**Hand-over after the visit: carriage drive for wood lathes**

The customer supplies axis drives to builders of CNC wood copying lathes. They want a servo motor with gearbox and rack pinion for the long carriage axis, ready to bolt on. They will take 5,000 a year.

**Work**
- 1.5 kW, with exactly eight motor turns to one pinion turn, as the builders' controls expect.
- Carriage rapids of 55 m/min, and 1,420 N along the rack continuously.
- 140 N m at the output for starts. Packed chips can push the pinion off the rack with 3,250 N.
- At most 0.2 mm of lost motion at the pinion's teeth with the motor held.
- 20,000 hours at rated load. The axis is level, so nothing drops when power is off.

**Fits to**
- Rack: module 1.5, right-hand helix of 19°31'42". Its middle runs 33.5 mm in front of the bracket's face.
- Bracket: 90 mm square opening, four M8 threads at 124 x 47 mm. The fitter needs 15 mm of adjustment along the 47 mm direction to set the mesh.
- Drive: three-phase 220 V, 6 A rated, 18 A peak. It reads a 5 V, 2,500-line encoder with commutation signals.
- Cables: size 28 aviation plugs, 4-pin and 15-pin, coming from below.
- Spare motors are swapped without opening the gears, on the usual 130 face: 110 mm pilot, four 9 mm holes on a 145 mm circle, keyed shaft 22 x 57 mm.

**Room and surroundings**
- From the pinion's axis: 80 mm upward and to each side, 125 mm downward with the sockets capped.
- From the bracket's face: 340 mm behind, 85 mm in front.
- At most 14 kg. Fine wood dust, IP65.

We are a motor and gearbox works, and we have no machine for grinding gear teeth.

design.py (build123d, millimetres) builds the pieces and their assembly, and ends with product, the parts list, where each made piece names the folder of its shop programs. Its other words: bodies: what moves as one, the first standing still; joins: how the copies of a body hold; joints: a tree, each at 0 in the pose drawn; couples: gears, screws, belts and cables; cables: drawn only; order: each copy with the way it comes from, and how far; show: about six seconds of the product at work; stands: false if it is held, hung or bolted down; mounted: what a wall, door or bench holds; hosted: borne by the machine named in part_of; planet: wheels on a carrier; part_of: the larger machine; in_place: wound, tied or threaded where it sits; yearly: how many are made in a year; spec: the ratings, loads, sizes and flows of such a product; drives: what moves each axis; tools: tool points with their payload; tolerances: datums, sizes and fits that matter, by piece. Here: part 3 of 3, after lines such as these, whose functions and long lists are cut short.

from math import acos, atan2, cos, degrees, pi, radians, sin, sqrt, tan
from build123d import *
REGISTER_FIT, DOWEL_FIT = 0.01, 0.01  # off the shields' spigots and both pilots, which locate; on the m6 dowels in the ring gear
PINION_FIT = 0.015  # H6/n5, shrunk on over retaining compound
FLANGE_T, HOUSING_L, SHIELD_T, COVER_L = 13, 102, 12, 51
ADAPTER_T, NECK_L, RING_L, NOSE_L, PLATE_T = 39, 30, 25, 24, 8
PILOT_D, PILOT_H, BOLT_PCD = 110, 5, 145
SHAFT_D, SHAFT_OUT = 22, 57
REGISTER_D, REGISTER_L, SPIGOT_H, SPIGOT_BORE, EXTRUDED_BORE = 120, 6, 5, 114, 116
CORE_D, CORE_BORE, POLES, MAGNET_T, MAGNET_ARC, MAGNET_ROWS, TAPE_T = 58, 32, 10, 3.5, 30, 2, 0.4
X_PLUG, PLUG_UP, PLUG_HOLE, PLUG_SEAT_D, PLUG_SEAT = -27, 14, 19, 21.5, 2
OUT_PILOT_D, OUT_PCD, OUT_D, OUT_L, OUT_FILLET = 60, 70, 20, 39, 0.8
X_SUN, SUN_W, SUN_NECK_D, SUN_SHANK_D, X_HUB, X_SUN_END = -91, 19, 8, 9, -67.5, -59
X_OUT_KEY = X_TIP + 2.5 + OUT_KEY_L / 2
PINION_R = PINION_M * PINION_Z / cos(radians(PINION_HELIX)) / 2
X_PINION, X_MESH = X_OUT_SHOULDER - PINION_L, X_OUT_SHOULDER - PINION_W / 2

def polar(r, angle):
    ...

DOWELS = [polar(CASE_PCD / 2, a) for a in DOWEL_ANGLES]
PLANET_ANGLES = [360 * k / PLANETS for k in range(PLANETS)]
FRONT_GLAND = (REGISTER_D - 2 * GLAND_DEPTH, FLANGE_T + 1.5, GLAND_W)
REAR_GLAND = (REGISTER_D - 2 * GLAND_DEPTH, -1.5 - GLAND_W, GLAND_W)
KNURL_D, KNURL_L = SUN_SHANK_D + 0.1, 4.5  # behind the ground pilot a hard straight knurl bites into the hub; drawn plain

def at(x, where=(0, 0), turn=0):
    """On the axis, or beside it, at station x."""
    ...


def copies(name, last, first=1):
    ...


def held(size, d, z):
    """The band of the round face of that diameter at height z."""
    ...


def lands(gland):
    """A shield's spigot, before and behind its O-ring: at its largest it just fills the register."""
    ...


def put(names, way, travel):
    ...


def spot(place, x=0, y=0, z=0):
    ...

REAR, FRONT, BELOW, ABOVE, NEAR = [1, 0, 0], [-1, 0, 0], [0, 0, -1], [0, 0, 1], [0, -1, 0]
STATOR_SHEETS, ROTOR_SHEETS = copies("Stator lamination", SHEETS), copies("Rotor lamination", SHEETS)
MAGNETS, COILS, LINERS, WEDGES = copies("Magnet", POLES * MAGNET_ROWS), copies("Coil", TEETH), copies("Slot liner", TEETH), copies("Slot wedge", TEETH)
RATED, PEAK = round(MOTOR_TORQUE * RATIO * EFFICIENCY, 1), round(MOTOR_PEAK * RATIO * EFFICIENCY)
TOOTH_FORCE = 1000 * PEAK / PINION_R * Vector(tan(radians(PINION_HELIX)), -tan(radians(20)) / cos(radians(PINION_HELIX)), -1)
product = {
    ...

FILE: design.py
    # Screws without a spring washer get thread locker; the ring gear's faces get flange sealant, and the gears 25 g of grease
    # The clamp screw is only started with its collar, and is tightened through the access hole once the motor is bolted on
    # The sheets of both packs are stacked and interlocked in their dies; from there on each pack is handled and pressed as one
    # Phasing: pin, tab and flat set the encoder within 3 degrees of the winding. With the rotor held by 6 A from U to V, the encoder is
    # turned in its slots to the edge of its U track, and its two outer screws are tightened
    "order": [
        {"group": "stator", "steps": [
            {"put": STATOR_SHEETS[:1]}, *[put(sheet, REAR, 5) for sheet in STATOR_SHEETS[1:]],
            put("Coil former-1", FRONT, 10), put("Coil former-2", REAR, 10), put(LINERS, REAR, 70),
            {"put": COILS, "in_place": "wound"}, put(WEDGES, REAR, 70), put("Connection board-1", REAR, 10)]},
        {"group": "wound housing", "steps": [
            {"put": ["Housing-1"]}, put("@stator", FRONT, 90), put("Stator pin-1", BELOW, 12), put("Grommet-1", BELOW, 15), put("Block gasket-1", BELOW, 10), put("Connector block-1", BELOW, 10),
            put(copies("Block screw", 2), BELOW, 35), put("Earth terminal-1", BELOW, 25), put("Earth screw-1", BELOW, 30),
            put("Dust cap-1", BELOW, 10), put("Power socket-1", BELOW, 40), put(copies("Socket screw", 4), BELOW, 35)]},
        {"group": "rotor pack", "steps": [{"put": ROTOR_SHEETS[:1]}, *[put(sheet, REAR, 5) for sheet in ROTOR_SHEETS[1:]]]},
        {"group": "rotor", "steps": [
            {"put": ["Motor shaft-1"]}, put("Balance plate-1", REAR, 135), put("@rotor pack", REAR, 135),
            put(MAGNETS[:POLES], REAR, 55), put(MAGNETS[POLES:], REAR, 30), put("Balance plate-2", REAR, 80), {"put": ["Rotor tape-1"], "in_place": "wound"},
            put(["Rear bearing inner ring-1", "Rear bearing outer ring-1"], REAR, 55)]},
        {"group": "rear end", "steps": [{"put": ["Rear shield-1"]}, put("Shield O-ring-2", FRONT, 15), put("Cover O-ring-1", REAR, 10), put("Wave spring-1", FRONT, 25), put("Bearing O-ring-1", FRONT, 10)]},
        {"group": "encoder", "steps": [{"put": ["Encoder case-1", "Encoder hub-1"]}, put(copies("Encoder spacer", 2), FRONT, 5), put("Spring plate-1", FRONT, 5), put(copies("Encoder screw", 2), FRONT, 15)]},
        # the harness is soldered to its socket on the bench, and plugged into the encoder before the cover is closed
        {"group": "cover", "steps": [{"put": ["Encoder cover-1"]}, put("Dust cap-2", BELOW, 10), put("Encoder socket-1", BELOW, 40), put(copies("Socket screw", 8, 5), BELOW, 35)]},
        {"group": "motor", "steps": [
            {"put": ["Front shield-1"]}, put(["Main bearing inner ring-1", "Main bearing outer ring-1"], REAR, 25), put("Bore circlip-1", REAR, 10), put("Shield O-ring-1", REAR, 15),
            put("@rotor", REAR, 90), put("Shaft circlip-1", FRONT, 70), put("Motor seal-1", FRONT, 65), put("@wound housing", REAR, 150), put("@rear end", REAR, 55),
            put(copies("Tie screw", 4), REAR, 130), put("@encoder", REAR, 30), put("Encoder hub screw-1", REAR, 20), put(copies("Encoder screw", 4, 3), REAR, 45),
            put("@cover", REAR, 45), put(copies("Cover screw", 4), REAR, 65)]},
        {"group": "carrier", "steps": [
            {"put": ["Carrier-1"]},
            *[step for k, a in enumerate(PLANET_ANGLES, 1) for step in (
                {"group": f"planet {k}", "steps": [{"put": [f"Planet-{k}"]}, put(f"Needle cage-{k}", REAR, 15), put(f"Thrust washer-{2 * k - 1}", FRONT, 5), put(f"Thrust washer-{2 * k}", REAR, 5)]},
                put(f"@planet {k}", [0, *polar(1, a)], 35), put(f"Planet pin-{k}", REAR, 40))],
            put("Pin circlip-1", REAR, 10), put("Output bearing inner ring-2", FRONT, 95)]},
        {"group": "input", "steps": [{"put": ["Input hub-1"]}, put("Sun-1", FRONT, 15)]},
        {"group": "collar", "steps": [{"put": ["Clamp collar-1"]}, put("Clamp screw-1", NEAR, 45)]},
        {"group": "adapter", "steps": [
            {"put": ["Adapter-1"]}, put(["Input bearing inner ring-1", "Input bearing outer ring-1"], REAR, 65), put("Adapter circlip-1", REAR, 55),
            put("@input", FRONT, 60), put("Hub circlip-1", REAR, 55), put("Input seal-1", REAR, 50), put("@collar", REAR, 40)]},
        {"group": "ring", "steps": [{"put": ["Ring gear-1"]}, put(copies("Dowel", len(DOWELS)), REAR, 35)]},
        {"put": ["Output housing-1"]},
        put("Output bearing outer ring-1", FRONT, 30), put("Output bearing outer ring-2", REAR, 30), put("@carrier", REAR, 105),
        put("Output bearing inner ring-1", FRONT, 70), put("Preload shim-1", FRONT, 55), put("Shaft circlip-2", FRONT, 55), put("Output seal-1", FRONT, 55), put("@ring", REAR, 40), put("@adapter", REAR, 35), put(copies("Case screw", 4), REAR, 110),
        put("@motor", REAR, 60), put(copies("Washer", 4), REAR, 120), put(copies("Spring washer", 4), REAR, 120), put(copies("Motor screw", 4), REAR, 150), put("Access plug-1", NEAR, 15),
        put("Mounting plate-1", FRONT, 75), put(copies("Lock washer", 4), FRONT, 25), put(copies("Face screw", 4), FRONT, 45), put("Key-1", ABOVE, 10), put("Pinion-1", FRONT, 45),
        put("End washer-1", FRONT, 5), put("Lock washer-5", FRONT, 5), put("End screw-1", FRONT, 25),
        put(copies("Washer", 8, 5), REAR, 10), put(copies("Spring washer", 8, 5), REAR, 10), put(copies("Plate screw", 4), REAR, 35),
    ],
    "tolerances": {
        "Front shield": {"features": [held("h6", PILOT_D - REGISTER_FIT, -PILOT_H / 2), *lands(FRONT_GLAND)]},
        "Rear shield": {"features": lands(REAR_GLAND)},
        "Housing": {"features": [held("H7", REGISTER_D, z) for z in (REGISTER_L / 2, HOUSING_L - REGISTER_L / 2)]},
        "Output housing": {"features": [held("h6", OUT_PILOT_D - REGISTER_FIT, -PLATE_T / 2)]},
        "Input hub": {"features": [held("H6", SHAFT_D, X_PLUG), held("H7", SUN_SHANK_D, X_HUB + KNURL_L)]},
        "Carrier": {"features": [held([0, 0.009], OUT_D + PINION_FIT, X_OUT_KEY)]},  # n5
    },
    "show": [{"move": {"output": 360}, "seconds": 2.5}, {"move": {"output": 180}, "seconds": 1.5}, {"move": {"output": 0}, "seconds": 2}],
    "spec": {
        "grams": 12300,
        "volts": 220, "watts": 1500, "ip": 65,
        "loads": [
            {"on": "Pinion-1", "newtons": 3250, "way": BELOW, "at": spot(at(X_MESH))},
            {"on": "Pinion-1", "newtons": round(TOOTH_FORCE.length), "way": [round(v, 3) for v in TOOTH_FORCE.normalized()], "at": spot(at(X_MESH, (PINION_R, 0)))},  # the rack at peak torque
            {"joint": "output", "newton_metres": PEAK}],
    },
}
